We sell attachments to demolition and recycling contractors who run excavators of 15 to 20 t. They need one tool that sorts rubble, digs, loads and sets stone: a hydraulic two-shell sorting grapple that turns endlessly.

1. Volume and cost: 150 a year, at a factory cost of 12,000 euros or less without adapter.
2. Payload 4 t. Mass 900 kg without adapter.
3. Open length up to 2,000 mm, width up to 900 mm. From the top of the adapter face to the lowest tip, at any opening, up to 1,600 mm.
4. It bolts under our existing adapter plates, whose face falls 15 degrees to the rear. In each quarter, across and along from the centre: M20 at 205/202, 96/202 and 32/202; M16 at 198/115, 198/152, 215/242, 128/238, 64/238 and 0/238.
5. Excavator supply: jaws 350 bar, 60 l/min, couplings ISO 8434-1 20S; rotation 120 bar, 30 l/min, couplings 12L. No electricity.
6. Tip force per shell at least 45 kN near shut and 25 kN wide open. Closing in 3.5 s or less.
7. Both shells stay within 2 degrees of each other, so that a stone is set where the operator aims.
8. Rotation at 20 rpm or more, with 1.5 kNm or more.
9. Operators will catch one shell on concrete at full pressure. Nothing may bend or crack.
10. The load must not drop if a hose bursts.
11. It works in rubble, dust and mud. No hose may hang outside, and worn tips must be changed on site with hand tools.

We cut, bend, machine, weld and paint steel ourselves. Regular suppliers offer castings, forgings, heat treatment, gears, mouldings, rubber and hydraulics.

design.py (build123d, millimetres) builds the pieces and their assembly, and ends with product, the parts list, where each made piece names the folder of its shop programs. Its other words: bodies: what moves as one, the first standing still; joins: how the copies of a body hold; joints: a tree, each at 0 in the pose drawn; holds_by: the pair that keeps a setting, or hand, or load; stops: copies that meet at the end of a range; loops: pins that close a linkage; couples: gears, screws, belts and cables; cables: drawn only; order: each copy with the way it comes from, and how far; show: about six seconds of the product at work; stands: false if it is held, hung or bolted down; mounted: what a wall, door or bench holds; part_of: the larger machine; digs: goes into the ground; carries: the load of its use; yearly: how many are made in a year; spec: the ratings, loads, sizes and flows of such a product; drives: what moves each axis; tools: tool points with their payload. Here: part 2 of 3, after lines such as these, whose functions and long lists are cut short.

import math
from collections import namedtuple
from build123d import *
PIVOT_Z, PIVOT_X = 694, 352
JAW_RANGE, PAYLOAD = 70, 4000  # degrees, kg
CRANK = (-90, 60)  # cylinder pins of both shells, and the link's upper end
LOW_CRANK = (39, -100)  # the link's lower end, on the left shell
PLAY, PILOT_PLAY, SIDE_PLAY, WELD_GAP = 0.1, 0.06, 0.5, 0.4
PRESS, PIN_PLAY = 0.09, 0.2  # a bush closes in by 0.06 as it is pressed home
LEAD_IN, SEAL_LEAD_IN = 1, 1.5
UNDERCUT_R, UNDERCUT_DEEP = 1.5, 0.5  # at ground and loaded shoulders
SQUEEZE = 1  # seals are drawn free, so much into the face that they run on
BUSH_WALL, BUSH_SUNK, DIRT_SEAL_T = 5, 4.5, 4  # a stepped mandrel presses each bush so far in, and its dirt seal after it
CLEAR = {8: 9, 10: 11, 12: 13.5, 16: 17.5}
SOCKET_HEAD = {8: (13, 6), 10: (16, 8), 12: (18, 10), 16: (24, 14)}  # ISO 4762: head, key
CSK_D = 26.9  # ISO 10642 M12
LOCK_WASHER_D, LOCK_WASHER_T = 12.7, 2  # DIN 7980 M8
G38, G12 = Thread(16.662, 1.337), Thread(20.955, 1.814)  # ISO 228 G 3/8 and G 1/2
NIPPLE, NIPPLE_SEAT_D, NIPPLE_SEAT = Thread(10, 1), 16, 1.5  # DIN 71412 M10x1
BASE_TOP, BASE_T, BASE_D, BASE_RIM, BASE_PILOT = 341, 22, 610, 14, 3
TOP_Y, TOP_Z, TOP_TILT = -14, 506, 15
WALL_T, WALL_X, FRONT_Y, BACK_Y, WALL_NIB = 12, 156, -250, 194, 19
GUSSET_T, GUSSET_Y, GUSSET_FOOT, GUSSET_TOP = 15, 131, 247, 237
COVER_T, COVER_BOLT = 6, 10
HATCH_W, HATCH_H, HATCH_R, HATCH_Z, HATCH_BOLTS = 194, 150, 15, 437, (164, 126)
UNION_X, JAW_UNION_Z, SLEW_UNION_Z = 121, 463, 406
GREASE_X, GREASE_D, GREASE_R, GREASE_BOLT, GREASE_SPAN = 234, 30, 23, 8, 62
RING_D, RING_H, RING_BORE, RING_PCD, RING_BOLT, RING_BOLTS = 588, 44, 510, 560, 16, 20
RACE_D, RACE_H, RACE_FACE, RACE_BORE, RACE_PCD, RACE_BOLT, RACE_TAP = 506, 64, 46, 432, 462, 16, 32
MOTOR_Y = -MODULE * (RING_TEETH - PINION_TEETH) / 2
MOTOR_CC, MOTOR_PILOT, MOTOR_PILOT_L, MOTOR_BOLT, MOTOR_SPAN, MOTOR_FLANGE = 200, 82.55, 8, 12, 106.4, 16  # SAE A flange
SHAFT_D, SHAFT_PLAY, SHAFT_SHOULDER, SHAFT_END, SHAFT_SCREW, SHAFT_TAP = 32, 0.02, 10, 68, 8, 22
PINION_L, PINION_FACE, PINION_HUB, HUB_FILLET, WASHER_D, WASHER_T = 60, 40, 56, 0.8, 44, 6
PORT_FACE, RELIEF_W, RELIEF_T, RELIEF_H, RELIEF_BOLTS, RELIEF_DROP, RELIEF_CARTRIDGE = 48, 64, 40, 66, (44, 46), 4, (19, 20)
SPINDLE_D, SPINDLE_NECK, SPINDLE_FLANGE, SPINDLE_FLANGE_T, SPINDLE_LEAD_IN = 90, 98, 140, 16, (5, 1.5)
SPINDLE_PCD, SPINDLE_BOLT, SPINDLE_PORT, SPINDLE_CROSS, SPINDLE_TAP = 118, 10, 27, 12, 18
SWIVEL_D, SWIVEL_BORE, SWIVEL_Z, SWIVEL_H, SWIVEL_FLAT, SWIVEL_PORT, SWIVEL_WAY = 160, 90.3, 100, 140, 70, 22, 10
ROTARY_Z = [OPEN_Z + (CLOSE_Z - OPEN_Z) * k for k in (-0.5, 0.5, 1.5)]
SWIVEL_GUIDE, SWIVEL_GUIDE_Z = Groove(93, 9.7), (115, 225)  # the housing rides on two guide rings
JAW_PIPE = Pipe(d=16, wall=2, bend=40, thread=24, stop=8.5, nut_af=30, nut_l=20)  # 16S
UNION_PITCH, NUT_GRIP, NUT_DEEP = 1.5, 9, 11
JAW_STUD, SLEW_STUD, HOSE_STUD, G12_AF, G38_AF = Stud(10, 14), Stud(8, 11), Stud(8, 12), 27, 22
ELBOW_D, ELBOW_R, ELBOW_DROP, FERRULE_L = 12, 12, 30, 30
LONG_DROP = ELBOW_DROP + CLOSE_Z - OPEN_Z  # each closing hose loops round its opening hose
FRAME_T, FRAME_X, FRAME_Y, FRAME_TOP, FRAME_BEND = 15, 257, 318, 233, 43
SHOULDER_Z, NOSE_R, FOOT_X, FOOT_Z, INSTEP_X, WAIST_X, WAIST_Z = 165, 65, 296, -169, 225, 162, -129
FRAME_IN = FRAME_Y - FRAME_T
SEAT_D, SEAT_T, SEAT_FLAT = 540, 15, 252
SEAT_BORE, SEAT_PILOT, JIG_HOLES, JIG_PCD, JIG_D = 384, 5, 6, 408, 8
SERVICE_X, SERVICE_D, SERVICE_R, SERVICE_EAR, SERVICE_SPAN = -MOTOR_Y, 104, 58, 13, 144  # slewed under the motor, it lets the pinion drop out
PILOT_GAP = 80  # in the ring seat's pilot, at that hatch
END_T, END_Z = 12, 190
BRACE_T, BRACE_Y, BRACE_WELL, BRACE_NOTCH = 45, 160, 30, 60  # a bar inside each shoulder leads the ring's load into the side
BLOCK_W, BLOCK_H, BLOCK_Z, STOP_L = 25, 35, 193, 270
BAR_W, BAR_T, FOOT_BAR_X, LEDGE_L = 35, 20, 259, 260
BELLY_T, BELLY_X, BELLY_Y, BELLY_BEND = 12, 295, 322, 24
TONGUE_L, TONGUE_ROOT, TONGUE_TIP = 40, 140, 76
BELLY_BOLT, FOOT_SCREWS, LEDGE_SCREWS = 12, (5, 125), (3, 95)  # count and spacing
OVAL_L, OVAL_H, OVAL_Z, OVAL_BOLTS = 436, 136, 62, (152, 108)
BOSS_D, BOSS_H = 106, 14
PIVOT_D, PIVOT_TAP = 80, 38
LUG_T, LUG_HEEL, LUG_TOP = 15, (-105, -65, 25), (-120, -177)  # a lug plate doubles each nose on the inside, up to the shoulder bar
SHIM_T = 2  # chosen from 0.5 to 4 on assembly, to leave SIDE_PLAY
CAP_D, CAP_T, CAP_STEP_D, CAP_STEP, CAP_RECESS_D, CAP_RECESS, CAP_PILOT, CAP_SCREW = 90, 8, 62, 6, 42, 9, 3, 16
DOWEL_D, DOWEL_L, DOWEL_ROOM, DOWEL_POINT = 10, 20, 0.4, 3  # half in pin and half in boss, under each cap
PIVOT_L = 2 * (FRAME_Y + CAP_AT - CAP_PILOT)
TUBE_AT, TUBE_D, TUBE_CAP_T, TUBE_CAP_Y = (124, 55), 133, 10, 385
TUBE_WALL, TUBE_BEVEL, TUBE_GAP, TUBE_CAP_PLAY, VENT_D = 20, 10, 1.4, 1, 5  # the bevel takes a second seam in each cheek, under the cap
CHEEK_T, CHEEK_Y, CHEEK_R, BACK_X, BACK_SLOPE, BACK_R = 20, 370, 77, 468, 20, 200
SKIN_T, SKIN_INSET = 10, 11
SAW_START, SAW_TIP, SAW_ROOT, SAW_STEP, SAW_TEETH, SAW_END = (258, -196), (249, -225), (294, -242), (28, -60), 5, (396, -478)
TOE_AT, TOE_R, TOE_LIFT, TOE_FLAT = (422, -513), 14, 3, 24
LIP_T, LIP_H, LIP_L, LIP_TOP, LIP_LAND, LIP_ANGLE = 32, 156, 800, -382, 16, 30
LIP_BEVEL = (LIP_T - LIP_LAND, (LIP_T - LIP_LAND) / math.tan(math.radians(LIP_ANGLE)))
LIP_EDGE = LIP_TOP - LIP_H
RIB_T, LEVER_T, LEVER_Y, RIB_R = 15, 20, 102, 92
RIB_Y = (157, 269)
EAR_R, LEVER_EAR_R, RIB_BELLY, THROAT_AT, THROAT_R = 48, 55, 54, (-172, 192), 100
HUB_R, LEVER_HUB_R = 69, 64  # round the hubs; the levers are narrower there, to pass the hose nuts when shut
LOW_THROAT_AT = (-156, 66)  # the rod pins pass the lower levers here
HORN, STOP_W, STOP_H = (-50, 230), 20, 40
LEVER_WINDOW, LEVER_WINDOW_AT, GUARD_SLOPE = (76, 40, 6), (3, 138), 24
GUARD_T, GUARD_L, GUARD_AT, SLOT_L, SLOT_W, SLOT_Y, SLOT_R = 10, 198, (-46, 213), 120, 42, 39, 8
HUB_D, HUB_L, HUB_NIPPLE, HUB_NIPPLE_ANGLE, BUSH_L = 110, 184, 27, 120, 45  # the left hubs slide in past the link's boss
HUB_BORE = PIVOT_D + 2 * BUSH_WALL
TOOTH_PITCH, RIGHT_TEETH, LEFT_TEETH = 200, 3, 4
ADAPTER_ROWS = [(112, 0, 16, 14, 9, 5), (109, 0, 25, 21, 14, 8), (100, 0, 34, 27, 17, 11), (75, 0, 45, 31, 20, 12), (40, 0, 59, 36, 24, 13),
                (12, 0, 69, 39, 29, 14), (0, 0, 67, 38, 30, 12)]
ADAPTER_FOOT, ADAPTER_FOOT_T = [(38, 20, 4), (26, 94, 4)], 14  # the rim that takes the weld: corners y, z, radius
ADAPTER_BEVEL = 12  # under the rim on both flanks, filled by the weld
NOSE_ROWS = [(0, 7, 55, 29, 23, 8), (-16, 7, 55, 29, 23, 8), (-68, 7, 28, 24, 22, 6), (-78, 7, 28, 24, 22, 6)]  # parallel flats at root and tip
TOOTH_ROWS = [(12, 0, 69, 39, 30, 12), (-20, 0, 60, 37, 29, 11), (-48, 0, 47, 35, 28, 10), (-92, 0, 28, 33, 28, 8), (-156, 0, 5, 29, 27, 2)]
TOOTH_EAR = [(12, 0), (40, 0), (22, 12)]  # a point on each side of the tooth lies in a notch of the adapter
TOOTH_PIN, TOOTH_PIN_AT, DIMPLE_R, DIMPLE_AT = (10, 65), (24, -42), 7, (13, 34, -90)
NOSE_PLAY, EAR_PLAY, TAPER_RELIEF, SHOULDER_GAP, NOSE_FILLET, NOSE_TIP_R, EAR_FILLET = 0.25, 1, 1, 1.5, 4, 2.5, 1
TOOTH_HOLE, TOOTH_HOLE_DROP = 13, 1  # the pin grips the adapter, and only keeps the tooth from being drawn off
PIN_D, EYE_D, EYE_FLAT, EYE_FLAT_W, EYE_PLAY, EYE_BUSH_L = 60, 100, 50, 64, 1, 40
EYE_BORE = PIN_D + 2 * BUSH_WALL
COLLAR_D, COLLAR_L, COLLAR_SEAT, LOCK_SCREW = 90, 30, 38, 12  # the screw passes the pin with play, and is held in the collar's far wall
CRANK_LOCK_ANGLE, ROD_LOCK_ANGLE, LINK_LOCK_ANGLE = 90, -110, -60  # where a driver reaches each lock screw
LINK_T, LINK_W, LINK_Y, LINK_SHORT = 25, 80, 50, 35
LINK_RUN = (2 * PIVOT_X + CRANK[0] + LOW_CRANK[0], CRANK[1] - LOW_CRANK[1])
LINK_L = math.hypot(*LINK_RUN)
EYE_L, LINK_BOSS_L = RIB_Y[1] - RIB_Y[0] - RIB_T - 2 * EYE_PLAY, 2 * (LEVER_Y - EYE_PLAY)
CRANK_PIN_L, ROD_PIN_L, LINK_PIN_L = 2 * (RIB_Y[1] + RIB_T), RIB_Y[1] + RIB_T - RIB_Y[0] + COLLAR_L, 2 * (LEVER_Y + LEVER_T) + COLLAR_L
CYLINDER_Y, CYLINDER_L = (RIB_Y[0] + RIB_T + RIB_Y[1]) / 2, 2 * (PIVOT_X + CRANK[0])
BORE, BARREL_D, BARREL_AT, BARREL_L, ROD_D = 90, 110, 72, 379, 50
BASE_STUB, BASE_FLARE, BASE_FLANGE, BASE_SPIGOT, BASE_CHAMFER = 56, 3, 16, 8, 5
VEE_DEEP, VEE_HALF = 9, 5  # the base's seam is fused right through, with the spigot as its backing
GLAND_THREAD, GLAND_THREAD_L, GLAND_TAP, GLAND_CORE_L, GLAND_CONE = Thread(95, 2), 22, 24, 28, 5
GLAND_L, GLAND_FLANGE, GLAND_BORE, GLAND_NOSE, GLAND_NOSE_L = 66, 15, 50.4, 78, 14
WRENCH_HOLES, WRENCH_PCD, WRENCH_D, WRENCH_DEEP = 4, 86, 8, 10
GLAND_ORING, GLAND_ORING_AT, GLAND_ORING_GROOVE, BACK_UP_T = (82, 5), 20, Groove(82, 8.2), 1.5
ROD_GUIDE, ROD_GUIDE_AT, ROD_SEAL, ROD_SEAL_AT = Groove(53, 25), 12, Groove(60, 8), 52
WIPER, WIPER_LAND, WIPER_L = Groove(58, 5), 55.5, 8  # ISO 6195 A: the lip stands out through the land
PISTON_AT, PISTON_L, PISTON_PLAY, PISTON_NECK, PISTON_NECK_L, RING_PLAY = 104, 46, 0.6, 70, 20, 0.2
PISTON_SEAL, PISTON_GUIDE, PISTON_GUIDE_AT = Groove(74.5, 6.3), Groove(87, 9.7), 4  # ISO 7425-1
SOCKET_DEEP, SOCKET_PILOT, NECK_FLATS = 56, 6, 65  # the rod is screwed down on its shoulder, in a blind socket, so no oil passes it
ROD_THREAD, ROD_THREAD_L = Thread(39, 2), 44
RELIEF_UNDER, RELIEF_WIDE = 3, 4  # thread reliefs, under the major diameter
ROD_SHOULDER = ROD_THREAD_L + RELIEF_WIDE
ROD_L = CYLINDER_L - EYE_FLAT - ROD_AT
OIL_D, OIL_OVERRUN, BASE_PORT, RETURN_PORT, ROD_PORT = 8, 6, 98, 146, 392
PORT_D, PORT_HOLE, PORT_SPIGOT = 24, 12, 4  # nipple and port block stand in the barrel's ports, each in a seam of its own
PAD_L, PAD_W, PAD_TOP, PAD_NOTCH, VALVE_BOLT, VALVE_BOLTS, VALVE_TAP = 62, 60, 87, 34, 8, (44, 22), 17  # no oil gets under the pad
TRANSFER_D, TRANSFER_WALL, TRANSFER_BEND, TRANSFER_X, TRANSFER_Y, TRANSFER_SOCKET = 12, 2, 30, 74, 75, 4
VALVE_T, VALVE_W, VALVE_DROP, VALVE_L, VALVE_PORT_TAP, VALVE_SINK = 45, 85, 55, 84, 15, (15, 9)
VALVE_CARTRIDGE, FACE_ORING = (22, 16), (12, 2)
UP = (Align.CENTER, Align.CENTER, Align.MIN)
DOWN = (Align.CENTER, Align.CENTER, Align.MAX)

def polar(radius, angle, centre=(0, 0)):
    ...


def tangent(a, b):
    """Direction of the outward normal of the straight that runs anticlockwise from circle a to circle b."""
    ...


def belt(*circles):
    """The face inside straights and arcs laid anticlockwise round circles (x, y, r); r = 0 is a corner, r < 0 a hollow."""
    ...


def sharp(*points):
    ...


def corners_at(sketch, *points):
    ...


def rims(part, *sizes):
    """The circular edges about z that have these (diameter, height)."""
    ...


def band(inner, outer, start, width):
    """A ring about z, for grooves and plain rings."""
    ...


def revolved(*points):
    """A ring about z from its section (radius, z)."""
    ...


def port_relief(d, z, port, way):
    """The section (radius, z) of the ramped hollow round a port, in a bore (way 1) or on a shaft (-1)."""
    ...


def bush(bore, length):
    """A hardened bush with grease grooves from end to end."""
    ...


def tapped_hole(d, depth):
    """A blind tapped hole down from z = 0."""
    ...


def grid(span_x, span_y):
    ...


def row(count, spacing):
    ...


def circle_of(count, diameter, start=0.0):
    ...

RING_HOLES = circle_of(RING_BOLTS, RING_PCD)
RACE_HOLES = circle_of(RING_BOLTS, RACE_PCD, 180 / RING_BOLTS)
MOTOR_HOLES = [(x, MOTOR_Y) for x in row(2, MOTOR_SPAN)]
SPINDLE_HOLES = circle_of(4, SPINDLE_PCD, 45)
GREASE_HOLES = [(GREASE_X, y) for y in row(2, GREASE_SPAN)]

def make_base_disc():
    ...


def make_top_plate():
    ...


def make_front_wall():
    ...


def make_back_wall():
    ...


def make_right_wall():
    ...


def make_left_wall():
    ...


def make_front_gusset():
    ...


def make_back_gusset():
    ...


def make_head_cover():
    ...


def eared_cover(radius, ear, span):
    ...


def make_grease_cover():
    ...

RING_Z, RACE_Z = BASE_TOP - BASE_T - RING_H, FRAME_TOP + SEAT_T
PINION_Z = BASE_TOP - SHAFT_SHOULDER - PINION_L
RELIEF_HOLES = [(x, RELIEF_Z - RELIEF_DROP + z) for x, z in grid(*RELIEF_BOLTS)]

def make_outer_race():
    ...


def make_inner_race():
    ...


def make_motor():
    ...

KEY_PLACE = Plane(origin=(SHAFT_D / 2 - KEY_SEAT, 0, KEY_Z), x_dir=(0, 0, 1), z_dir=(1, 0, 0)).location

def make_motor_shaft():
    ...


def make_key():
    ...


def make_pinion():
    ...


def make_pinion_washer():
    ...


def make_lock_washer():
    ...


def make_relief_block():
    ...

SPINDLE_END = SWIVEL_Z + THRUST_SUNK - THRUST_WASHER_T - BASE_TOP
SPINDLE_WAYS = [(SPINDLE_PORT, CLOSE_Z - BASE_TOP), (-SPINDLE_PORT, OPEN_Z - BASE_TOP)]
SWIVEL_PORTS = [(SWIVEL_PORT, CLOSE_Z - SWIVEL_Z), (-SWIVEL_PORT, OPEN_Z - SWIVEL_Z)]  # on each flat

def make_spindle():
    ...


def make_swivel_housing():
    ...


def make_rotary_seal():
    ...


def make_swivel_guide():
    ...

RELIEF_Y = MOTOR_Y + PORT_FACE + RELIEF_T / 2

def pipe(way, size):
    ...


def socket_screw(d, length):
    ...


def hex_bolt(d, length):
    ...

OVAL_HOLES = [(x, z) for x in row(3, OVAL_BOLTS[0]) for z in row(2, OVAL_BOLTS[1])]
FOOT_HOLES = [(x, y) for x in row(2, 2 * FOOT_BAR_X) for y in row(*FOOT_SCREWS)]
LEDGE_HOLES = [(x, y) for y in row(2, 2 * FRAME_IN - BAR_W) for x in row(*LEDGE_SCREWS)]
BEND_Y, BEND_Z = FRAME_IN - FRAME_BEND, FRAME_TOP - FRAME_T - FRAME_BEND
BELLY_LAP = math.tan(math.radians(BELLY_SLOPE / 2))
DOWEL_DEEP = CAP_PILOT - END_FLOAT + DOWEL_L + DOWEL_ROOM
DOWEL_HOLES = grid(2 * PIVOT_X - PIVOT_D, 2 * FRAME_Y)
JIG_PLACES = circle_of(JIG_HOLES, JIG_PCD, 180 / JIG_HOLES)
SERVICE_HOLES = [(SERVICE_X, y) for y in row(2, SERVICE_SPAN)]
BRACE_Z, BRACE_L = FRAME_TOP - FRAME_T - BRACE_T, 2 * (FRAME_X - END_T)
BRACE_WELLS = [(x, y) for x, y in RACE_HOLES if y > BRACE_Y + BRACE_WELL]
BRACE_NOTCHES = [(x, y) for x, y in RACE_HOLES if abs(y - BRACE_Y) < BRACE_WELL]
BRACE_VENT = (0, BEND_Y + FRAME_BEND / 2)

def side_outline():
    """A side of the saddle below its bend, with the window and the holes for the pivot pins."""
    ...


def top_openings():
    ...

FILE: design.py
def make_saddle():
    with BuildPart() as saddle:
        with BuildSketch(Plane.YZ) as arch:
            for grow, mode in ((FRAME_T, Mode.ADD), (0, Mode.SUBTRACT)):
                with Locations((0, BEND_Z)):
                    SlotCenterToCenter(2 * BEND_Y, 2 * (FRAME_BEND + grow), mode=mode)
            with Locations((0, BEND_Z)):
                Rectangle(2 * FRAME_Y, FRAME_TOP, align=(Align.CENTER, Align.MIN), mode=Mode.INTERSECT)
        extrude(amount=FRAME_X, both=True)
        for y in (FRAME_IN, -FRAME_Y):
            extrude(Plane.XZ.offset(y) * side_outline(), amount=FRAME_T, dir=(0, -1, 0))
        extrude(Plane.XY.offset(FRAME_TOP) * top_openings(), amount=-FRAME_T, mode=Mode.SUBTRACT)
        for d, places in ((CLEAR[RACE_BOLT], RACE_HOLES), (GREASE_BOLT, SERVICE_HOLES)):
            with Locations(*[(x, y, FRAME_TOP) for x, y in places]):
                Hole(d / 2, FRAME_T)
        with Locations(*[Location((x, 0, OVAL_Z + z), (90, 0, 0)) for x, z in OVAL_HOLES]):
            Hole(COVER_BOLT / 2)
        with Locations(*[Location((x, y, 0), (-math.copysign(90, y), 0, 0)) for x, y in DOWEL_HOLES]):
            Cylinder(DOWEL_D / 2, DOWEL_DEEP - BOSS_H, align=DOWN, mode=Mode.SUBTRACT)
            with Locations((0, 0, BOSS_H - DOWEL_DEEP)):
                Cone(0, DOWEL_D / 2, DOWEL_POINT, align=DOWN, mode=Mode.SUBTRACT)
    return saddle.part


def brace_outline():
    """The notches leave room for the seam round the outermost race screws."""
    with BuildSketch() as outline:
        with Locations((0, BRACE_Y)):
            Rectangle(BRACE_L, FRAME_IN - BRACE_Y, align=(Align.CENTER, Align.MIN))
        with Locations(*BRACE_NOTCHES):
            Circle(BRACE_NOTCH / 2, mode=Mode.SUBTRACT)
    return outline.sketch


def make_shoulder_bar():
    with BuildPart() as bar:
        extrude(brace_outline(), amount=BRACE_T)
        chamfer(bar.edges().group_by(Axis.Z)[-1].sort_by(Axis.Y)[-1], FRAME_BEND)  # clears the saddle's bend
        with Locations(*BRACE_WELLS):  # for the heads of the race screws
            Hole(BRACE_WELL / 2)
        with Locations(BRACE_VENT):  # vent for welding
            Hole(VENT_D / 2)
    return bar.part


def make_lug_plate():
    with BuildPart() as lug:
        extrude(belt((0, 0, NOSE_R), *sharp(*[(x, BRACE_Z) for x in LUG_TOP]), LUG_HEEL), amount=LUG_T)
        Hole(PIVOT_D / 2)
    return lug.part


def seat_outline():
    with BuildSketch() as outline:
        Circle(SEAT_D / 2)
        Rectangle(2 * SEAT_FLAT, 2 * SEAT_D, mode=Mode.INTERSECT)
        Circle(SEAT_BORE / 2, mode=Mode.SUBTRACT)
        with Locations((SERVICE_X, 0)):
            Circle(SERVICE_D / 2, mode=Mode.SUBTRACT)
    return outline.sketch


def make_ring_seat():
    with BuildPart() as seat:
        extrude(seat_outline(), amount=SEAT_T)
        add(band(SEAT_BORE, RACE_BORE - PLAY, SEAT_T, SEAT_PILOT))  # centres the inner race
        chamfer(rims(seat, (RACE_BORE - PLAY, SEAT_T + SEAT_PILOT)), LEAD_IN)
        with Locations((SERVICE_X, 0, SEAT_T)):
            Hole(SERVICE_D / 2)
            Box(2 * SERVICE_D, PILOT_GAP, SEAT_PILOT, align=UP, mode=Mode.SUBTRACT)
        with Locations(*RACE_HOLES):
            Hole(CLEAR[RACE_BOLT] / 2)
        with Locations(*JIG_PLACES):  # these locate it in the welding jig and on the table
            Hole(JIG_D / 2)
    return seat.part


def make_end_plate():
    with BuildPart() as plate:
        with BuildSketch():
            with Locations((0, BEND_Z - END_Z)):
                SlotCenterToCenter(2 * BEND_Y, 2 * FRAME_BEND)
            Rectangle(2 * FRAME_Y, FRAME_TOP, align=(Align.CENTER, Align.MIN), mode=Mode.INTERSECT)
        extrude(amount=END_T)
    return plate.part


def flat_bar(width, length, high, screws=None):
    with BuildPart() as bar:
        Box(width, length, high, align=UP)
        if screws:
            with GridLocations(0, screws[1], 1, screws[0]):
                Hole(BELLY_BOLT / 2)
    return bar.part


def make_stop_block():
    return flat_bar(BLOCK_W, STOP_L, BLOCK_H)


def make_foot_bar():
    return flat_bar(BAR_W, 2 * FRAME_IN, BAR_T, FOOT_SCREWS)


def make_ledge():
    return flat_bar(BAR_W, LEDGE_L, BAR_T, LEDGE_SCREWS)


def tongue(x):
    """The flap at an end of the belly plate, which shields the link."""
    with BuildSketch() as flap:
        Polygon((x, -TONGUE_ROOT / 2), (x + TONGUE_L, -TONGUE_TIP / 2), (x + TONGUE_L, TONGUE_TIP / 2), (x, TONGUE_ROOT / 2), align=None)
    return flap.sketch


def make_belly_plate():
    step = BELLY_T * BELLY_LAP
    upper = [(WAIST_X, WAIST_Z), (INSTEP_X, FOOT_Z), (BELLY_X, FOOT_Z)]
    lower = [(BELLY_X, FOOT_Z - BELLY_T), (INSTEP_X - step, FOOT_Z - BELLY_T), (WAIST_X - step, WAIST_Z - BELLY_T)]
    with BuildPart() as belly:
        with BuildSketch(Plane.XZ) as section:
            Polygon(*[(-x, z) for x, z in upper + lower], *(upper + lower)[::-1], align=None)
            for radius, points in ((BELLY_BEND, (upper[1], lower[2])), (BELLY_BEND + BELLY_T, (upper[0], lower[1]))):
                fillet(corners_at(section, *points, *[(-x, z) for x, z in points]), radius)
        extrude(amount=BELLY_Y, both=True)
        for turn in (0, 180):
            extrude(Location((0, 0, FOOT_Z), (0, 0, turn)) * tongue(BELLY_X), amount=-BELLY_T)
        for z, places in ((FOOT_Z, FOOT_HOLES), (WAIST_Z, LEDGE_HOLES)):
            with Locations(*[Location((x, y, z - BELLY_T), (180, 0, 0)) for x, y in places]):
                CounterSinkHole(CLEAR[BELLY_BOLT] / 2, CSK_D / 2, BELLY_T, 90)
    return belly.part


def make_service_cover():
    return eared_cover(SERVICE_R, SERVICE_EAR, SERVICE_SPAN)


def make_oval_cover():
    with BuildPart() as cover:
        with BuildSketch():
            SlotOverall(OVAL_L, OVAL_H)
            with Locations(*OVAL_HOLES):
                Circle(CLEAR[COVER_BOLT] / 2, mode=Mode.SUBTRACT)
        extrude(amount=COVER_T)
    return cover.part


def make_pivot_boss():
    with BuildPart() as boss:
        Cylinder(BOSS_D / 2, BOSS_H, align=UP)
        Hole(PIVOT_D / 2)
        chamfer(rims(boss, (BOSS_D, BOSS_H), (PIVOT_D, BOSS_H)), LEAD_IN)
        with Locations((-PIVOT_D / 2, 0)):
            Hole(DOWEL_D / 2)
    return boss.part


def make_pivot_shim():
    return band(PIVOT_D + 1, HUB_D, 0, SHIM_T)


def make_pivot_pin():
    with BuildPart() as pin:
        Cylinder((PIVOT_D - PIN_PLAY) / 2, PIVOT_L, align=UP)
        chamfer(pin.edges().filter_by(GeomType.CIRCLE), 2 * LEAD_IN)
        with Locations((0, 0, PIVOT_L), Rot(180, 0, 0)):
            add(tapped_hole(CAP_SCREW, PIVOT_TAP), mode=Mode.SUBTRACT)
        with Locations(*[(-PIVOT_D / 2, 0, z) for z in (0, PIVOT_L)]):  # a groove for the dowel at each end
            Cylinder(DOWEL_D / 2, 2 * (DOWEL_L + DOWEL_ROOM), mode=Mode.SUBTRACT)
        with Locations(*[(-PIVOT_D / 2, 0, z) for z in (DOWEL_L + DOWEL_ROOM, PIVOT_L - DOWEL_L - DOWEL_ROOM)]):
            Sphere(DOWEL_D / 2, mode=Mode.SUBTRACT)
    return pin.part


def make_dowel():
    with BuildPart() as dowel:
        Cylinder(DOWEL_D / 2, DOWEL_L, align=UP)
        chamfer(dowel.edges().filter_by(GeomType.CIRCLE), LEAD_IN)
    return dowel.part


def make_pin_cap():
    top = CAP_T + CAP_STEP
    with BuildPart() as cap:
        Cylinder(CAP_D / 2, CAP_T, align=UP)
        Cylinder(CAP_STEP_D / 2, top, align=UP)
        Cylinder((PIVOT_D - 2 * PLAY) / 2, CAP_PILOT, align=DOWN)
        with Locations((0, 0, top)):
            CounterBoreHole(CLEAR[CAP_SCREW] / 2, CAP_RECESS_D / 2, CAP_RECESS)
        chamfer(rims(cap, (CAP_D, CAP_T), (CAP_STEP_D, top), (CAP_RECESS_D, top), (PIVOT_D - 2 * PLAY, -CAP_PILOT)), LEAD_IN)
    return cap.part


# ---------------------------------------------------------------- shells
BACK_NORMAL = 90 - BACK_SLOPE
BACK_CENTRE = (BACK_X - BACK_R, TUBE_AT[1] + (CHEEK_R - BACK_R - (BACK_X - BACK_R - TUBE_AT[0]) * math.cos(math.radians(BACK_NORMAL))) / math.sin(math.radians(BACK_NORMAL)))
SKIN_OUT = CHEEK_R - SKIN_INSET  # from the tube's axis to the skin's outer face
SKIN_START = math.sqrt((TUBE_D / 2) ** 2 - (SKIN_OUT - SKIN_T) ** 2)  # where the skin meets the tube
SKIN_BEND = BACK_R - SKIN_INSET - SKIN_T
SKIN_FLATS = (math.sqrt(math.dist(TUBE_AT, BACK_CENTRE) ** 2 - (BACK_R - CHEEK_R) ** 2) - SKIN_START, BACK_CENTRE[1] - LIP_TOP)
TUBE_SEAT = polar(-TUBE_GAP / 2, BACK_NORMAL, TUBE_AT)  # the holes are wide for hot-rolled tube, which the jig holds against the skin's side
TOE_STOP = polar(TOE_FLAT, JAW_RANGE - 90, polar(-TOE_R, JAW_RANGE, TOE_AT))  # the end of the flat on which the shut shells meet


def make_cheek():
    saw = [(x + k * SAW_STEP[0], z + k * SAW_STEP[1]) for k in range(SAW_TEETH) for x, z in (SAW_TIP, SAW_ROOT)]
    inner = BACK_X - LIP_T
    toe = (inner + LIP_BEVEL[0] - TOE_LIFT * math.tan(math.radians(LIP_ANGLE)), LIP_EDGE + TOE_LIFT)
    lip_seat = [toe, (inner, LIP_EDGE + LIP_BEVEL[1]), (inner, LIP_TOP), (BACK_X, LIP_TOP)]
    with BuildPart() as cheek:
        extrude(belt((*TUBE_AT, CHEEK_R), *sharp(SAW_START, *saw[:-1], SAW_END), (*TOE_AT, TOE_R), *sharp(TOE_STOP, *lip_seat), (*BACK_CENTRE, BACK_R)), amount=CHEEK_T)
        with Locations(TUBE_SEAT):
            Hole((TUBE_D + TUBE_GAP) / 2)
    return cheek.part


def make_skin():
    with BuildPart() as skin:
        with BuildSketch():
            with BuildLine():
                for radius in (SKIN_BEND, SKIN_BEND + SKIN_T):
                    knee = polar(radius, BACK_NORMAL, BACK_CENTRE)
                    Line(polar(-SKIN_FLATS[0], -BACK_SLOPE, knee), knee)
                    CenterArc(BACK_CENTRE, radius, 0, BACK_NORMAL)
                    Line(polar(radius, 0, BACK_CENTRE), (BACK_CENTRE[0] + radius, LIP_TOP))
                Line(*[(BACK_CENTRE[0] + r, LIP_TOP) for r in (SKIN_BEND, SKIN_BEND + SKIN_T)])
                Line(*[polar(-SKIN_FLATS[0], -BACK_SLOPE, polar(r, BACK_NORMAL, BACK_CENTRE)) for r in (SKIN_BEND, SKIN_BEND + SKIN_T)])
            make_face()
        extrude(amount=CHEEK_Y, both=True)
    return skin.part


LIP_SECTION = [(0, 0), (0, LIP_H), (-LIP_T, LIP_H), (-LIP_T, LIP_BEVEL[1]), (LIP_BEVEL[0] - LIP_T, 0)]


def make_lip():
    with BuildPart() as lip:
        with BuildSketch():
            Polygon(*LIP_SECTION, align=None)
        extrude(amount=LIP_L / 2, both=True)
    return lip.part


def make_cross_tube():
    with BuildPart() as tube:
        add(band(TUBE_D - 2 * TUBE_WALL, TUBE_D, -TUBE_CAP_Y, 2 * TUBE_CAP_Y))
        chamfer(rims(tube, (TUBE_D, -TUBE_CAP_Y), (TUBE_D, TUBE_CAP_Y)), TUBE_BEVEL)
        with Locations(Location((0, -TUBE_D / 2, 0), (90, 0, 0))):  # vent for welding
            Hole(VENT_D / 2, 2 * TUBE_WALL)
    return tube.part


def make_tube_cap():
    with BuildPart() as cap:
        Cylinder((TUBE_D - TUBE_CAP_PLAY) / 2, TUBE_CAP_T, align=UP)
    return cap.part


def shell_plate(outline, pin, thickness, window=False):
    """A rib or lever: it slips over the cross tube and the hub, and is slotted for the skin."""
    with BuildPart() as plate:
        with BuildSketch():
            add(outline)
            Circle(LEVER_HUB_R if window else HUB_R)
            Circle((HUB_D + WELD_GAP) / 2, mode=Mode.SUBTRACT)
            with Locations(TUBE_SEAT):
                Circle((TUBE_D + TUBE_GAP) / 2, mode=Mode.SUBTRACT)
            with Locations(Location(polar(SKIN_OUT - SKIN_T / 2, BACK_NORMAL, TUBE_AT), -BACK_SLOPE)):
                Rectangle(RIB_R, SKIN_T + WELD_GAP, align=(Align.MIN, Align.CENTER), mode=Mode.SUBTRACT)
            if window:
                with Locations(LEVER_WINDOW_AT):
                    RectangleRounded(*LEVER_WINDOW, rotation=-GUARD_SLOPE, mode=Mode.SUBTRACT)
            with Locations(pin):
                Circle(PIN_D / 2, mode=Mode.SUBTRACT)
        extrude(amount=thickness)
    return plate.part


HORN_SEAT = sharp(HORN, (HORN[0], HORN[1] - STOP_H), (HORN[0] - STOP_W, HORN[1] - STOP_H))


def make_rib():
    return shell_plate(belt((*TUBE_AT, RIB_R), (*CRANK, EAR_R), (0, 0, RIB_BELLY)), CRANK, RIB_T)


def make_upper_lever():
    return shell_plate(belt((*TUBE_AT, RIB_R), *HORN_SEAT, (*THROAT_AT, -THROAT_R), (*CRANK, LEVER_EAR_R), (0, 0, RIB_BELLY)), CRANK, LEVER_T, True)


def make_lower_lever():
    return shell_plate(belt((*TUBE_AT, RIB_R), *HORN_SEAT, (*LOW_THROAT_AT, -THROAT_R), (0, 0, RIB_BELLY), (*LOW_CRANK, LEVER_EAR_R)), LOW_CRANK, LEVER_T, True)


def make_guard():
    with BuildPart() as guard:
        with BuildSketch():
            Rectangle(GUARD_L, 2 * LEVER_Y)
            with GridLocations(0, 2 * SLOT_Y, 1, 2):
                RectangleRounded(SLOT_L, SLOT_W, SLOT_R, mode=Mode.SUBTRACT)
        extrude(amount=GUARD_T)
    return guard.part


def make_stop_bar():
    return flat_bar(STOP_W, STOP_L, STOP_H)


HUB_END = FRAME_IN - LUG_T - SHIM_T - SIDE_PLAY


def sleeve(outside, bore, length, nipple_z=0):
    """A seat for two bushes, with a grease nipple between them on its -x side."""
    with BuildPart() as tube:
        Cylinder(outside / 2, length)
        Hole(bore / 2)
        chamfer(tube.edges().filter_by(GeomType.CIRCLE), LEAD_IN)
        with Locations(Location((-outside / 2, 0, nipple_z), (0, -90, 0))):
            CounterBoreHole(NIPPLE.d / 2, NIPPLE_SEAT_D / 2, NIPPLE_SEAT, outside / 2)
    return tube.part


def make_hub():
    return sleeve(HUB_D, HUB_BORE, HUB_L, HUB_NIPPLE)


def make_pivot_bush():
    return bush(PIVOT_D, BUSH_L)


def wear_section(z, inner, outer, wide, narrow, radius, grow=0.0, square=False):
    """A rounded trapezoid across an adapter or tooth; square leaves the corners on the lip sharp."""
    with BuildSketch(Plane.XY.offset(z)) as section:
        Polygon((inner - grow, -wide - grow), (outer + grow, -narrow - grow), (outer + grow, narrow + grow), (inner - grow, wide + grow), align=None)
        fillet(section.vertices().group_by(Axis.X)[-1] if square else section.vertices(), radius)
    return section.sketch


def beside_nose(play):
    """The room over the nose's root and its fillet, as high as the tooth's ears."""
    with BuildPart() as room:
        extrude(wear_section(-SHOULDER_GAP, *NOSE_ROWS[0][1:], NOSE_FILLET + play), amount=TOOTH_ROWS[0][0] + SHOULDER_GAP, dir=(0, 0, 1))
        fillet(room.edges().group_by(Axis.Z)[0], EAR_FILLET)
    return room.part


def ears(drop, play):
    """The two points beside the nose, as the adapter's notches or, dropped, as the tooth's ears."""
    with BuildPart() as points:
        with BuildSketch(Plane.XZ):
            with Locations((0, -drop)):
                Polygon(*TOOTH_EAR, align=None)
        extrude(amount=TOOTH_PITCH / 4, both=True)
        add(beside_nose(play), mode=Mode.SUBTRACT)
    return points.part


def weld_bevel():
    """The groove under the rim of one flank, from the rim's front to beyond the adapter's tail."""
    front, back = ADAPTER_FOOT
    slant, start = tangent(front, back), front[1] - front[2]
    y, z = polar(front[2], slant, front)
    with BuildPart() as groove:
        with BuildSketch(Plane.XY.offset(start)):
            with Locations((0, y + (z - start) * math.tan(math.radians(slant)))):
                Polygon((0, ADAPTER_BEVEL), (0, -ADAPTER_BEVEL), (ADAPTER_BEVEL, 0), align=None)
        extrude(amount=ADAPTER_ROWS[0][0], dir=(0, *polar(1, slant + 90)))
    return groove.part


def adapter_casting():
    with BuildPart() as adapter:
        loft([wear_section(*r, square=True) for r in ADAPTER_ROWS])
        loft([wear_section(*r) for r in NOSE_ROWS], ruled=True)
        shoulder = [f for f in adapter.faces().filter_by(Plane.XY) if f.inner_wires()][0]
        fillet(shoulder.inner_wires()[0].edges(), NOSE_FILLET)
        fillet(adapter.edges().group_by(Axis.Z)[0], NOSE_TIP_R)
        extrude(Plane.YZ * belt(*ADAPTER_FOOT, *[(-y, z, r) for y, z, r in ADAPTER_FOOT[::-1]]), amount=ADAPTER_FOOT_T, dir=(1, 0, 0))
        add([weld_bevel(), weld_bevel().mirror(Plane.XZ)], mode=Mode.SUBTRACT)
        add(ears(0, NOSE_PLAY), mode=Mode.SUBTRACT)
    return adapter.part


def tooth_body():
    with BuildPart() as room:
        with Locations((0, 0, -SHOULDER_GAP)):
            Box(TOOTH_PITCH, TOOTH_PITCH, TOOTH_PITCH, align=DOWN)
        add(ears(SHOULDER_GAP, EAR_PLAY))
    with BuildPart() as tooth:
        loft([wear_section(*r) for r in TOOTH_ROWS])
        add(room.part, mode=Mode.INTERSECT)
        with Locations(*[(DIMPLE_AT[0], side * DIMPLE_AT[1], DIMPLE_AT[2]) for side in SIDES]):
            Sphere(DIMPLE_R, mode=Mode.SUBTRACT)
    return tooth.part


def tooth_pocket():
    """The room for the nose: a flared mouth, flats that fit, a taper that lies deeper than the nose's, and a floor that bears."""
    (_, *root), (knee, *_), (heel, *tip), (floor, *_) = NOSE_ROWS
    rows = [(-SHOULDER_GAP, *root, NOSE_PLAY + SHOULDER_GAP), (-NOSE_FILLET, *root, NOSE_PLAY), (knee - TAPER_RELIEF, *root, NOSE_PLAY),
            (heel - TAPER_RELIEF, *tip, NOSE_PLAY), (floor, *tip, NOSE_PLAY)]
    with BuildPart() as pocket:
        loft([wear_section(*r) for r in rows], ruled=True)
        fillet(pocket.edges().group_by(Axis.Z)[0], NOSE_TIP_R)
    return pocket.part


PIN_PLACE = Location((TOOTH_PIN_AT[0], 0, TOOTH_PIN_AT[1]), (90, 0, 0))


def make_adapter():
    with BuildPart() as adapter:
        add(adapter_casting())
        with Locations(PIN_PLACE):
            Hole(TOOTH_PIN[0] / 2)
    return adapter.part

def make_tooth():
    with BuildPart() as tooth:
        add(tooth_body())
        add(tooth_pocket(), mode=Mode.SUBTRACT)
        with Locations(Pos(0, 0, -TOOTH_HOLE_DROP) * PIN_PLACE):
            Hole(TOOTH_HOLE / 2)
    return tooth.part


def make_spring_pin():
    d, length = TOOTH_PIN
    wall = d / 5
    with BuildPart() as pin:
        Cylinder(d / 2, length, align=DOWN)
        chamfer(pin.edges().filter_by(GeomType.CIRCLE), 1.1 * wall, wall / 2)
        Hole(d / 2 - wall)
        Box(0.6 * wall, d, length, align=(Align.CENTER, Align.MAX, Align.MAX), mode=Mode.SUBTRACT)
    return pin.part


# ---------------------------------------------------------------- linkage
LOCK_SEAT_D = SOCKET_HEAD[LOCK_SCREW][0] + 2
CRANK_LOCK = CRANK_PIN_L / 2 - RIB_Y[0] + COLLAR_L / 2


def make_collar():
    with BuildPart() as collar:
        Cylinder(COLLAR_D / 2, COLLAR_L)
        Hole(PIN_D / 2)
        chamfer(collar.edges().filter_by(GeomType.CIRCLE), LEAD_IN)
        with Locations(Location((COLLAR_D / 2, 0, 0), (0, 90, 0))):
            CounterBoreHole(CLEAR[LOCK_SCREW] / 2, LOCK_SEAT_D / 2, COLLAR_D / 2 - COLLAR_SEAT, COLLAR_D / 2)
            Hole(LOCK_SCREW / 2)
    return collar.part


def linkage_pin(length, lock_z):
    with BuildPart() as pin:
        Cylinder((PIN_D - PIN_PLAY) / 2, length, align=UP)
        chamfer(pin.edges().filter_by(GeomType.CIRCLE), 2 * LEAD_IN)
        with Locations(Location((PIN_D / 2, 0, lock_z), (0, 90, 0))):
            Hole(CLEAR[LOCK_SCREW] / 2)
    return pin.part


def make_crank_pin():
    return linkage_pin(CRANK_PIN_L, CRANK_LOCK)


def make_rod_pin():
    return linkage_pin(ROD_PIN_L, COLLAR_L / 2)


def make_link_pin():
    return linkage_pin(LINK_PIN_L, COLLAR_L / 2)


def make_link_rod():
    with BuildPart() as rod:
        with BuildSketch():
            Rectangle(LINK_L - 2 * LINK_SHORT, LINK_W)
            with GridLocations(LINK_L, 0, 2, 1):
                Circle(EYE_D / 2, mode=Mode.SUBTRACT)
        extrude(amount=LINK_T)
    return rod.part


def make_link_boss():
    return sleeve(EYE_D, EYE_BORE, LINK_BOSS_L)


def make_eye_bush():
    return bush(PIN_D, EYE_BUSH_L)


# ---------------------------------------------------------------- cylinders
GLAND_AT = BARREL_AT + BARREL_L - GLAND_L
VALVE_AT, VALVE_PORTS = (BASE_PORT + RETURN_PORT) / 2, row(2, RETURN_PORT - BASE_PORT)
VALVE_HOLES = grid(*VALVE_BOLTS)
PAD_HOLES = [(y, VALVE_AT - BASE_PORT + z) for y, z in VALVE_HOLES]
PORT_H, TRANSFER_START = PAD_TOP - BARREL_D / 2, PAD_W / 2 - TRANSFER_SOCKET
TRANSFER_PIPE = JAW_PIPE._replace(d=TRANSFER_D, wall=TRANSFER_WALL, bend=TRANSFER_BEND)
TRANSFER_WAY = [(0, y - TRANSFER_START, z - RETURN_PORT) for y, z in ((TRANSFER_START, RETURN_PORT), (TRANSFER_Y, RETURN_PORT), (TRANSFER_Y, ROD_PORT), (PORT_D / 2 - TRANSFER_SOCKET, ROD_PORT))]
PISTON_GUIDES = (PISTON_GUIDE_AT, PISTON_L - PISTON_GUIDE_AT - PISTON_GUIDE.wide)
PISTON_SEAL_AT = (PISTON_L - PISTON_SEAL.wide) / 2
SOCKET_FLOOR = PISTON_L - SOCKET_DEEP
GLAND_RELIEF_AT, WIPER_AT = GLAND_L - RELIEF_WIDE, GLAND_L + GLAND_FLANGE - WIPER_L
BACK_UP_AT = GLAND_ORING_AT + GLAND_ORING_GROOVE.wide - BACK_UP_T


def eye_outline(flat):
    """Round at the back; the flat in front is wider than the rod or stub that is friction-welded on it."""
    return belt((0, 0, EYE_D / 2), (flat, -EYE_FLAT_W / 2, 0), (flat, EYE_FLAT_W / 2, 0))


def make_eye():
    with BuildPart() as eye:
        extrude(eye_outline(EYE_FLAT), amount=EYE_L / 2, both=True)
        Hole(EYE_BORE / 2)
        chamfer(rims(eye, (EYE_BORE, -EYE_L / 2), (EYE_BORE, EYE_L / 2)), LEAD_IN)
        with Locations(Location((-EYE_D / 2, 0, 0), (0, -90, 0))):
            CounterBoreHole(NIPPLE.d / 2, NIPPLE_SEAT_D / 2, NIPPLE_SEAT, EYE_D / 2)
    return eye.part


def weld_vee():
    return revolved((BARREL_D / 2 - VEE_DEEP, 0), (BARREL_D / 2, -VEE_HALF), (BARREL_D / 2, VEE_HALF))


def make_barrel():
    with BuildPart() as barrel:
        Cylinder(BARREL_D / 2, BARREL_L, align=UP)
        add(weld_vee(), mode=Mode.SUBTRACT)
        chamfer(rims(barrel, (BARREL_D, BARREL_L)), LEAD_IN)
        Hole(BORE / 2)
        with BuildSketch(Plane.XZ):  # gland thread, its run-out, and the cone that leads the seals in
            major, core = GLAND_THREAD.d / 2, (GLAND_THREAD.d - GLAND_THREAD.pitch) / 2
            with Locations((0, BARREL_L)):
                Polygon((0, 0), (0, -GLAND_CORE_L - GLAND_CONE), (BORE / 2, -GLAND_CORE_L - GLAND_CONE), (core, -GLAND_CORE_L), (core, -GLAND_TAP), (major, -GLAND_TAP), (major, 0), align=None)
        revolve(axis=Axis.Z, mode=Mode.SUBTRACT)
        add(revolved(*port_relief(BORE, ROD_PORT - BARREL_AT, PORT_HOLE, 1)), mode=Mode.SUBTRACT)
        with Locations(*[Location((0, 0, z - BARREL_AT), (0, 90, 0)) for z in (BASE_PORT, ROD_PORT)]):
            Cylinder(PORT_HOLE / 2, BARREL_D, align=UP, mode=Mode.SUBTRACT)
    return barrel.part


def make_cylinder_base():
    with BuildPart() as base:
        Cylinder(BARREL_D / 2, BASE_FLANGE, align=DOWN)
        Cylinder(BASE_STUB / 2, BARREL_AT - EYE_FLAT, align=DOWN)
        Cylinder((BORE - 2 * PLAY) / 2, BASE_SPIGOT, align=UP)
        add(weld_vee(), mode=Mode.SUBTRACT)
        chamfer(rims(base, (BARREL_D, -BASE_FLANGE)), BASE_CHAMFER)
        chamfer(rims(base, (BASE_STUB, -BASE_FLANGE)), BASE_FLARE)
        chamfer(rims(base, (BORE - 2 * PLAY, BASE_SPIGOT)), LEAD_IN)
    return base.part


def make_valve_pad():
    """In the barrel's axes, from the base port; it is notched round the nipple that stands there."""
    socket = Location((TRANSFER_X, PAD_W / 2, RETURN_PORT - BASE_PORT), (-90, 0, 0))
    with BuildPart() as pad:
        with BuildSketch():
            Rectangle(PAD_TOP, PAD_W, align=(Align.MIN, Align.CENTER))
            Circle(BARREL_D / 2, mode=Mode.SUBTRACT)
        extrude(amount=PAD_L)
        with Locations(Location((PAD_TOP, 0, 0), (0, 90, 0))):
            Hole(PAD_NOTCH / 2)
        with Locations(Location((PAD_TOP, 0, RETURN_PORT - BASE_PORT), (0, 90, 0))):
            Hole(OIL_D / 2, PAD_TOP - TRANSFER_X + OIL_OVERRUN)
        with Locations(socket):
            CounterBoreHole(OIL_D / 2, (TRANSFER_D + 2 * PLAY) / 2, TRANSFER_SOCKET, PAD_W / 2)
        with Locations(*[Location((PAD_TOP, y, z), (0, 90, 0)) for y, z in PAD_HOLES]):
            add(tapped_hole(VALVE_BOLT, VALVE_TAP), mode=Mode.SUBTRACT)
    return pad.part


def port_stub(depth):
    """A stub with a spigot for the barrel's port, drilled so far above its shoulder."""
    with BuildPart() as stub:
        Cylinder(PORT_D / 2, PORT_H, align=UP)
        Cylinder(PORT_HOLE / 2 - PLAY, PORT_SPIGOT, align=DOWN)
        with Locations((0, 0, depth)):
            Cylinder(OIL_D / 2, depth + PORT_SPIGOT, align=DOWN, mode=Mode.SUBTRACT)
    return stub.part


def make_port_nipple():
    return port_stub(PORT_H)


def make_port_block():
    way_z = TRANSFER_X - BARREL_D / 2
    with BuildPart() as block:
        add(port_stub(way_z + OIL_OVERRUN))
        chamfer(rims(block, (PORT_D, PORT_H)), LEAD_IN)
        with Locations(Location((0, PORT_D / 2, way_z), (-90, 0, 0))):
            CounterBoreHole(OIL_D / 2, (TRANSFER_D + 2 * PLAY) / 2, TRANSFER_SOCKET, PORT_D / 2)
    return block.part


def make_transfer_pipe():
    return pipe(TRANSFER_WAY, TRANSFER_PIPE)


def make_gland():
    with BuildPart() as gland:
        Cylinder(GLAND_NOSE / 2, GLAND_NOSE_L, align=UP)
        for d, start, end in ((BORE - PLAY, GLAND_NOSE_L, GLAND_L), (GLAND_THREAD.d, GLAND_L - GLAND_THREAD_L, GLAND_L), (BARREL_D, GLAND_L, GLAND_L + GLAND_FLANGE)):
            with Locations((0, 0, start)):
                Cylinder(d / 2, end - start, align=UP)
        Hole(GLAND_BORE / 2)
        chamfer(rims(gland, (GLAND_NOSE, 0), (BORE - PLAY, GLAND_NOSE_L), (BARREL_D, GLAND_L + GLAND_FLANGE), (GLAND_BORE, 0)), LEAD_IN)
        chamfer(rims(gland, (GLAND_THREAD.d, GLAND_L - GLAND_THREAD_L)), SEAL_LEAD_IN)
        add(band(GLAND_THREAD.d - RELIEF_UNDER, BARREL_D, GLAND_RELIEF_AT, RELIEF_WIDE), mode=Mode.SUBTRACT)
        add(band(GLAND_ORING_GROOVE.d, BARREL_D, GLAND_ORING_AT, GLAND_ORING_GROOVE.wide), mode=Mode.SUBTRACT)
        for (d, width), start in ((ROD_GUIDE, ROD_GUIDE_AT), (ROD_SEAL, ROD_SEAL_AT), (WIPER, WIPER_AT)):
            add(band(ROD_D, d, start, width), mode=Mode.SUBTRACT)
        add(band(ROD_D, WIPER_LAND, WIPER_AT, WIPER_L), mode=Mode.SUBTRACT)
        with Locations(*[(x, y, GLAND_L + GLAND_FLANGE) for x, y in circle_of(WRENCH_HOLES, WRENCH_PCD)]):  # for a pin spanner
            Hole(WRENCH_D / 2, WRENCH_DEEP)
    return gland.part


def make_piston():
    with BuildPart() as piston:
        Cylinder((BORE - PISTON_PLAY) / 2, PISTON_L, align=UP)
        Cylinder(PISTON_NECK / 2, PISTON_NECK_L, align=DOWN)  # oil from the base port flows round it
        with Locations((0, 0, PISTON_L)):
            CounterBoreHole(ROD_THREAD.d / 2, ROD_D / 2, SOCKET_PILOT, SOCKET_DEEP)
        chamfer(rims(piston, (BORE - PISTON_PLAY, 0), (BORE - PISTON_PLAY, PISTON_L), (ROD_D, PISTON_L), (PISTON_NECK, -PISTON_NECK_L)), LEAD_IN)
        add(band(ROD_THREAD.d - 1, ROD_THREAD.d + 1, SOCKET_FLOOR, RELIEF_WIDE), mode=Mode.SUBTRACT)
        for (d, width), start in ((PISTON_SEAL, PISTON_SEAL_AT), *[(PISTON_GUIDE, z) for z in PISTON_GUIDES]):
            add(band(d, BORE, start, width), mode=Mode.SUBTRACT)
        with Locations(*[(0, y, 0) for y in row(2, NECK_FLATS + PISTON_NECK)]):  # for the spanner
            Box(PISTON_NECK, PISTON_NECK, PISTON_NECK_L, align=DOWN, mode=Mode.SUBTRACT)
    return piston.part


def make_rod():
    running = ROD_D - PILOT_PLAY
    with BuildPart() as rod:
        for d, start in ((ROD_THREAD.d, 0), (running, ROD_SHOULDER)):
            with Locations((0, 0, start)):
                Cylinder(d / 2, ROD_L - start, align=UP)
        chamfer(rims(rod, (ROD_THREAD.d, 0), (running, ROD_SHOULDER)), SEAL_LEAD_IN)
        with BuildSketch(Plane.XZ):  # thread relief with round corners
            with Locations(((ROD_THREAD.d - RELIEF_UNDER) / 2, ROD_THREAD_L)):
                RectangleRounded(ROD_D / 2, RELIEF_WIDE, UNDERCUT_R, align=(Align.MIN, Align.MIN))
        revolve(axis=Axis.Z, mode=Mode.SUBTRACT)
    return rod.part


def make_rod_seal():
    r, w, high = ROD_D / 2, (ROD_SEAL.d - ROD_D) / 2, ROD_SEAL.wide - RING_PLAY
    spread = SQUEEZE / 2 / w
    half = [(0, 0), (0, 0.4), (-spread, 0.82), (0.12 - spread, 1), (0.25, 1)]  # heel, flank and lip of the U-cup
    with BuildPart() as seal:
        with BuildSketch(Plane.XZ):
            Polygon(*[(r + u * w, v * high) for u, v in [*half, (0.5, 0.55), *[(1 - u, v) for u, v in half[::-1]]][::-1]], align=None)
        revolve(axis=Axis.Z)
    return seal.part


def make_wiper():
    r, land, high = ROD_D / 2, (WIPER_LAND - SQUEEZE) / 2, WIPER.wide - RING_PLAY
    return revolved((r + 0.5, 0), (WIPER.d / 2, 0), (WIPER.d / 2, high), (land, high), (r + 0.5, WIPER_L), (r - 0.75 * SQUEEZE, WIPER_L), (r + 0.5, high))


def make_back_up_ring():
    return band(GLAND_ORING_GROOVE.d, BORE, 0, BACK_UP_T)


def make_rod_guide():
    return band(ROD_D, ROD_GUIDE.d, 0, ROD_GUIDE.wide - RING_PLAY)


def make_piston_seal():
    return band(PISTON_SEAL.d, BORE + 2 * SQUEEZE, 0, PISTON_SEAL.wide - RING_PLAY)


def make_piston_guide():
    return band(PISTON_GUIDE.d, BORE - PILOT_PLAY, 0, PISTON_GUIDE.wide - RING_PLAY)


def make_holding_valve():
    """Its hose ports look down, toward -y, and its two cartridges up."""
    with BuildPart() as valve:
        with Locations((0, -VALVE_DROP, 0)):
            Box(VALVE_T, VALVE_W, VALVE_L, align=(Align.MIN, Align.MIN, Align.CENTER))
        with BuildSketch(Plane.XZ.offset(VALVE_DROP - VALVE_W)):
            with Locations(*[(VALVE_T / 2, z) for z in VALVE_PORTS]):
                RegularPolygon(VALVE_CARTRIDGE[0] / 2, 6, major_radius=False)
        extrude(amount=-VALVE_CARTRIDGE[1])
        with Locations(*[Location((VALVE_T, y, z), (0, 90, 0)) for y, z in VALVE_HOLES]):
            CounterBoreHole(CLEAR[VALVE_BOLT] / 2, VALVE_SINK[0] / 2, VALVE_SINK[1])
        with Locations(*[Location((0, 0, z), (0, -90, 0)) for z in VALVE_PORTS]):
            CounterBoreHole(OIL_D / 2, FACE_ORING[0] / 2 + FACE_ORING[1], 0.75 * FACE_ORING[1], VALVE_T / 4)
        with Locations(*[Location((VALVE_T / 2, -VALVE_DROP, z), (90, 0, 0)) for z in VALVE_PORTS]):
            Hole(G38.d / 2, VALVE_PORT_TAP)
    return valve.part


# ---------------------------------------------------------------- places
DATUM = Pos(0, 0, PIVOT_Z)
ENDS = [DATUM, DATUM * Rot(0, 0, 180)]  # the frame is the same from both ends
SHELLS = RIGHT, LEFT = [end * Pos(PIVOT_X, 0, 0) for end in ENDS]
HEAD = DATUM * Pos(0, 0, BASE_TOP)
MOTOR = HEAD * Pos(0, MOTOR_Y, 0)
SHAFT = MOTOR * Rot(0, 0, -90)
SWIVEL = DATUM * Pos(0, 0, SWIVEL_Z)
SIDES = (-1, 1)  # front, back


def aimed(at, way, across=None):
    """A place whose z runs along way."""
    return Plane(origin=at, x_dir=across, z_dir=way).location


def upright(y, thickness):
    """A plate drawn in x and z that lies between y and y + thickness."""
    return Plane.XZ.offset(-y - thickness).location


def paired(y, thickness):
    return [upright(-y - thickness, thickness), upright(y, thickness)]


def sideways(point, y, side, angle=0):
    """A place on an axis across the grapple, z toward that side, x at the angle in the shell's plane."""
    x, z = polar(1, angle)
    return aimed((point[0], y, point[1]), (0, side, 0), (x, 0, z))


def nipple_on(place, outside, z=0):
    return place * Location((NIPPLE_SEAT - outside / 2, 0, z), (0, -90, 0))


def bushed(place, length):
    return [place * Rot(turn, 0, 0) * Pos(0, 0, length / 2 - BUSH_SUNK) for turn in (0, 180)]


CYLINDERS = [RIGHT * aimed((CRANK[0], side * CYLINDER_Y, CRANK[1]), (-1, 0, 0), (0, -side, 0)) for side in SIDES]
EYES = [c * aimed((0, 0, z), (1, 0, 0), (0, 0, way)) for z, way in ((0, 1), (CYLINDER_L, -1)) for c in CYLINDERS]
VALVES = [c * Location((PAD_TOP, 0, VALVE_AT), (turn, 0, 0)) for c, turn in zip(CYLINDERS, (180, 0))]
PISTONS = [c * Pos(0, 0, PISTON_AT) for c in CYLINDERS]
GLANDS = [c * Pos(0, 0, GLAND_AT) for c in CYLINDERS]
LINK = RIGHT * Pos(CRANK[0] - LINK_RUN[0] / 2, 0, CRANK[1] - LINK_RUN[1] / 2) * Rot(0, -math.degrees(math.atan2(LINK_RUN[1], LINK_RUN[0])), 0)
LINK_BOSSES = [LINK * sideways((way * LINK_L / 2, 0), 0, 1, 90 + way * 90) for way in (1, -1)]
HUBS = [shell * sideways((0, 0), side * (HUB_END - HUB_L / 2), side, HUB_NIPPLE_ANGLE) for shell in SHELLS for side in SIDES]
COLLARS = [RIGHT * sideways(CRANK, COLLAR_L / 2 - RIB_Y[0], 1, CRANK_LOCK_ANGLE),
           *[LEFT * sideways(CRANK, side * (RIB_Y[0] - COLLAR_L / 2), side, ROD_LOCK_ANGLE) for side in SIDES],
           LEFT * sideways(LOW_CRANK, LEVER_Y + LEVER_T + COLLAR_L / 2, -1, LINK_LOCK_ANGLE)]
TEETH = [shell * Pos(BACK_X, y, LIP_EDGE) for shell, count in zip(SHELLS, (RIGHT_TEETH, LEFT_TEETH)) for y in row(count, TOOTH_PITCH)]
BOSSES = [shell * sideways((0, 0), side * FRAME_Y, side) for shell in SHELLS for side in SIDES]
OVALS = [end * Pos(0, 0, OVAL_Z) * upright(-FRAME_Y - COVER_T, COVER_T) for end in ENDS]
HATCH = DATUM * Pos(0, 0, HATCH_Z) * upright(FRONT_Y - COVER_T, COVER_T)
JAW_UNIONS, SLEW_UNIONS = [[DATUM * aimed((side * UNION_X, FRONT_Y, z), (0, -1, 0), (1, 0, 0)) for side in (1, -1)] for z in (JAW_UNION_Z, SLEW_UNION_Z)]
JAW_STUDS = [HEAD * Pos(x, 0, SPINDLE_FLANGE_T) for x, z in SPINDLE_WAYS]
SLEW_STUDS = [DATUM * aimed((side * RELIEF_W / 2, RELIEF_Y, SLEW_UNION_Z), (side, 0, 0), (0, 0, 1)) for side in (1, -1)]
HOSE_STUDS = [*[SWIVEL * aimed((x, side * SWIVEL_FLAT, z), (0, side, 0), (-1, 0, 0)) for side in SIDES for x, z in SWIVEL_PORTS],
              *[c * aimed((PAD_TOP + VALVE_T / 2, -side * VALVE_DROP, z), (0, -side, 0), (0, 0, 1)) for z in (RETURN_PORT, BASE_PORT) for c, side in zip(CYLINDERS, SIDES)]]
HOSE_ENDS = [stud * Pos(0, 0, sum(HOSE_STUD) - NUT_GRIP) for stud in HOSE_STUDS]
HOSE_DROPS = 6 * [ELBOW_DROP] + 2 * [LONG_DROP]
PIVOT_SEATS = [p for hub in HUBS for p in bushed(hub, HUB_L)]
EYE_SEATS = [p for seats, length in ((EYES, EYE_L), (LINK_BOSSES, LINK_BOSS_L)) for seat in seats for p in bushed(seat, length)]
KEEPER = HEAD * Location((0, 0, SPINDLE_END), (180, 0, 0))


def pipe_nuts(unions, length, studs, stud):
    return [p for u, s in zip(unions, studs) for p in (u * Rot(180, 0, 0) * Pos(0, 0, length - NUT_GRIP), s * Pos(0, 0, sum(stud) - NUT_GRIP))]


def placed(piece, places):
    return [place * piece for place in places]


if __name__ == "__main__":
    assembly = Compound(children=[
        HEAD * make_base_disc(),  # Base disc-1
        DATUM * Pos(0, TOP_Y, TOP_Z) * Rot(-TOP_TILT, 0, 0) * make_top_plate(),  # Top plate-1
        HEAD * upright(FRONT_Y, WALL_T) * make_front_wall(),  # Front wall-1
        HEAD * upright(BACK_Y, WALL_T) * make_back_wall(),  # Back wall-1
        HEAD * make_right_wall(),  # Right wall-1
        HEAD * make_left_wall(),  # Left wall-1
        *placed(make_front_gusset(), [end * Pos(WALL_X + WALL_T, 0, BASE_TOP) * p for end, p in zip(ENDS, paired(GUSSET_Y, GUSSET_T))]),  # Front gusset
        *placed(make_back_gusset(), [end * Pos(WALL_X + WALL_T, 0, BASE_TOP) * p for end, p in zip(ENDS, paired(GUSSET_Y, GUSSET_T)[::-1])]),  # Back gusset
        HATCH * make_head_cover(),  # Head cover-1
        HEAD * Pos(GREASE_X, 0, 0) * make_grease_cover(),  # Grease cover-1
        *placed(hex_bolt(COVER_BOLT, 16), [HATCH * Pos(x, z, COVER_T) for x, z in grid(*HATCH_BOLTS)]),  # Head cover bolt
        *placed(hex_bolt(GREASE_BOLT, 20), [HEAD * Pos(x, y, COVER_T) for x, y in GREASE_HOLES]),  # Grease cover bolt
        DATUM * Pos(0, 0, RING_Z) * make_outer_race(),  # Outer race-1
        DATUM * Pos(0, 0, RACE_Z) * make_inner_race(),  # Inner race-1
        *placed(socket_screw(RING_BOLT, 65), [DATUM * Location((x, y, RING_Z), (180, 0, 0)) for x, y in RING_HOLES]),  # Ring screw
        *placed(socket_screw(RACE_BOLT, 55), [DATUM * Location((x, y, FRAME_TOP - FRAME_T), (180, 0, 0)) for x, y in RACE_HOLES]),  # Race screw
        MOTOR * make_motor(),  # Motor-1
        SHAFT * make_motor_shaft(),  # Motor shaft-1
        SHAFT * KEY_PLACE * make_key(),  # Key-1
        SHAFT * Pos(0, 0, PINION_Z - BASE_TOP) * make_pinion(),  # Pinion-1
        SHAFT * Pos(0, 0, PINION_Z - BASE_TOP - WASHER_T) * make_pinion_washer(),  # Pinion washer-1
        SHAFT * Pos(0, 0, PINION_Z - BASE_TOP - WASHER_T - LOCK_WASHER_T) * make_lock_washer(),  # Lock washer-1
        SHAFT * Location((0, 0, PINION_Z - BASE_TOP - WASHER_T - LOCK_WASHER_T), (180, 0, 0)) * socket_screw(SHAFT_SCREW, 25),  # Pinion screw-1
        *placed(socket_screw(MOTOR_BOLT, 35), [HEAD * Pos(x, y, MOTOR_FLANGE) for x, y in MOTOR_HOLES]),  # Motor screw
        MOTOR * Pos(0, PORT_FACE, 0) * make_relief_block(),  # Relief block-1
        *placed(socket_screw(VALVE_BOLT, 50), [*[MOTOR * aimed((x, PORT_FACE + RELIEF_T, z), (0, 1, 0)) for x, z in RELIEF_HOLES],
                                               *[v * aimed((VALVE_T - VALVE_SINK[1], y, z), (1, 0, 0)) for v in VALVES for y, z in VALVE_HOLES]]),  # Valve screw
        HEAD * make_spindle(),  # Spindle-1
        *placed(socket_screw(SPINDLE_BOLT, 35), [HEAD * Pos(x, y, SPINDLE_FLANGE_T) for x, y in SPINDLE_HOLES]),  # Spindle screw
        SWIVEL * make_swivel_housing(),  # Swivel housing-1
        *placed(make_rotary_seal(), [DATUM * Pos(0, 0, z) for z in ROTARY_Z]),  # Rotary seal
        *placed(make_swivel_guide(), [DATUM * Pos(0, 0, z) for z in SWIVEL_GUIDE_Z]),  # Swivel guide
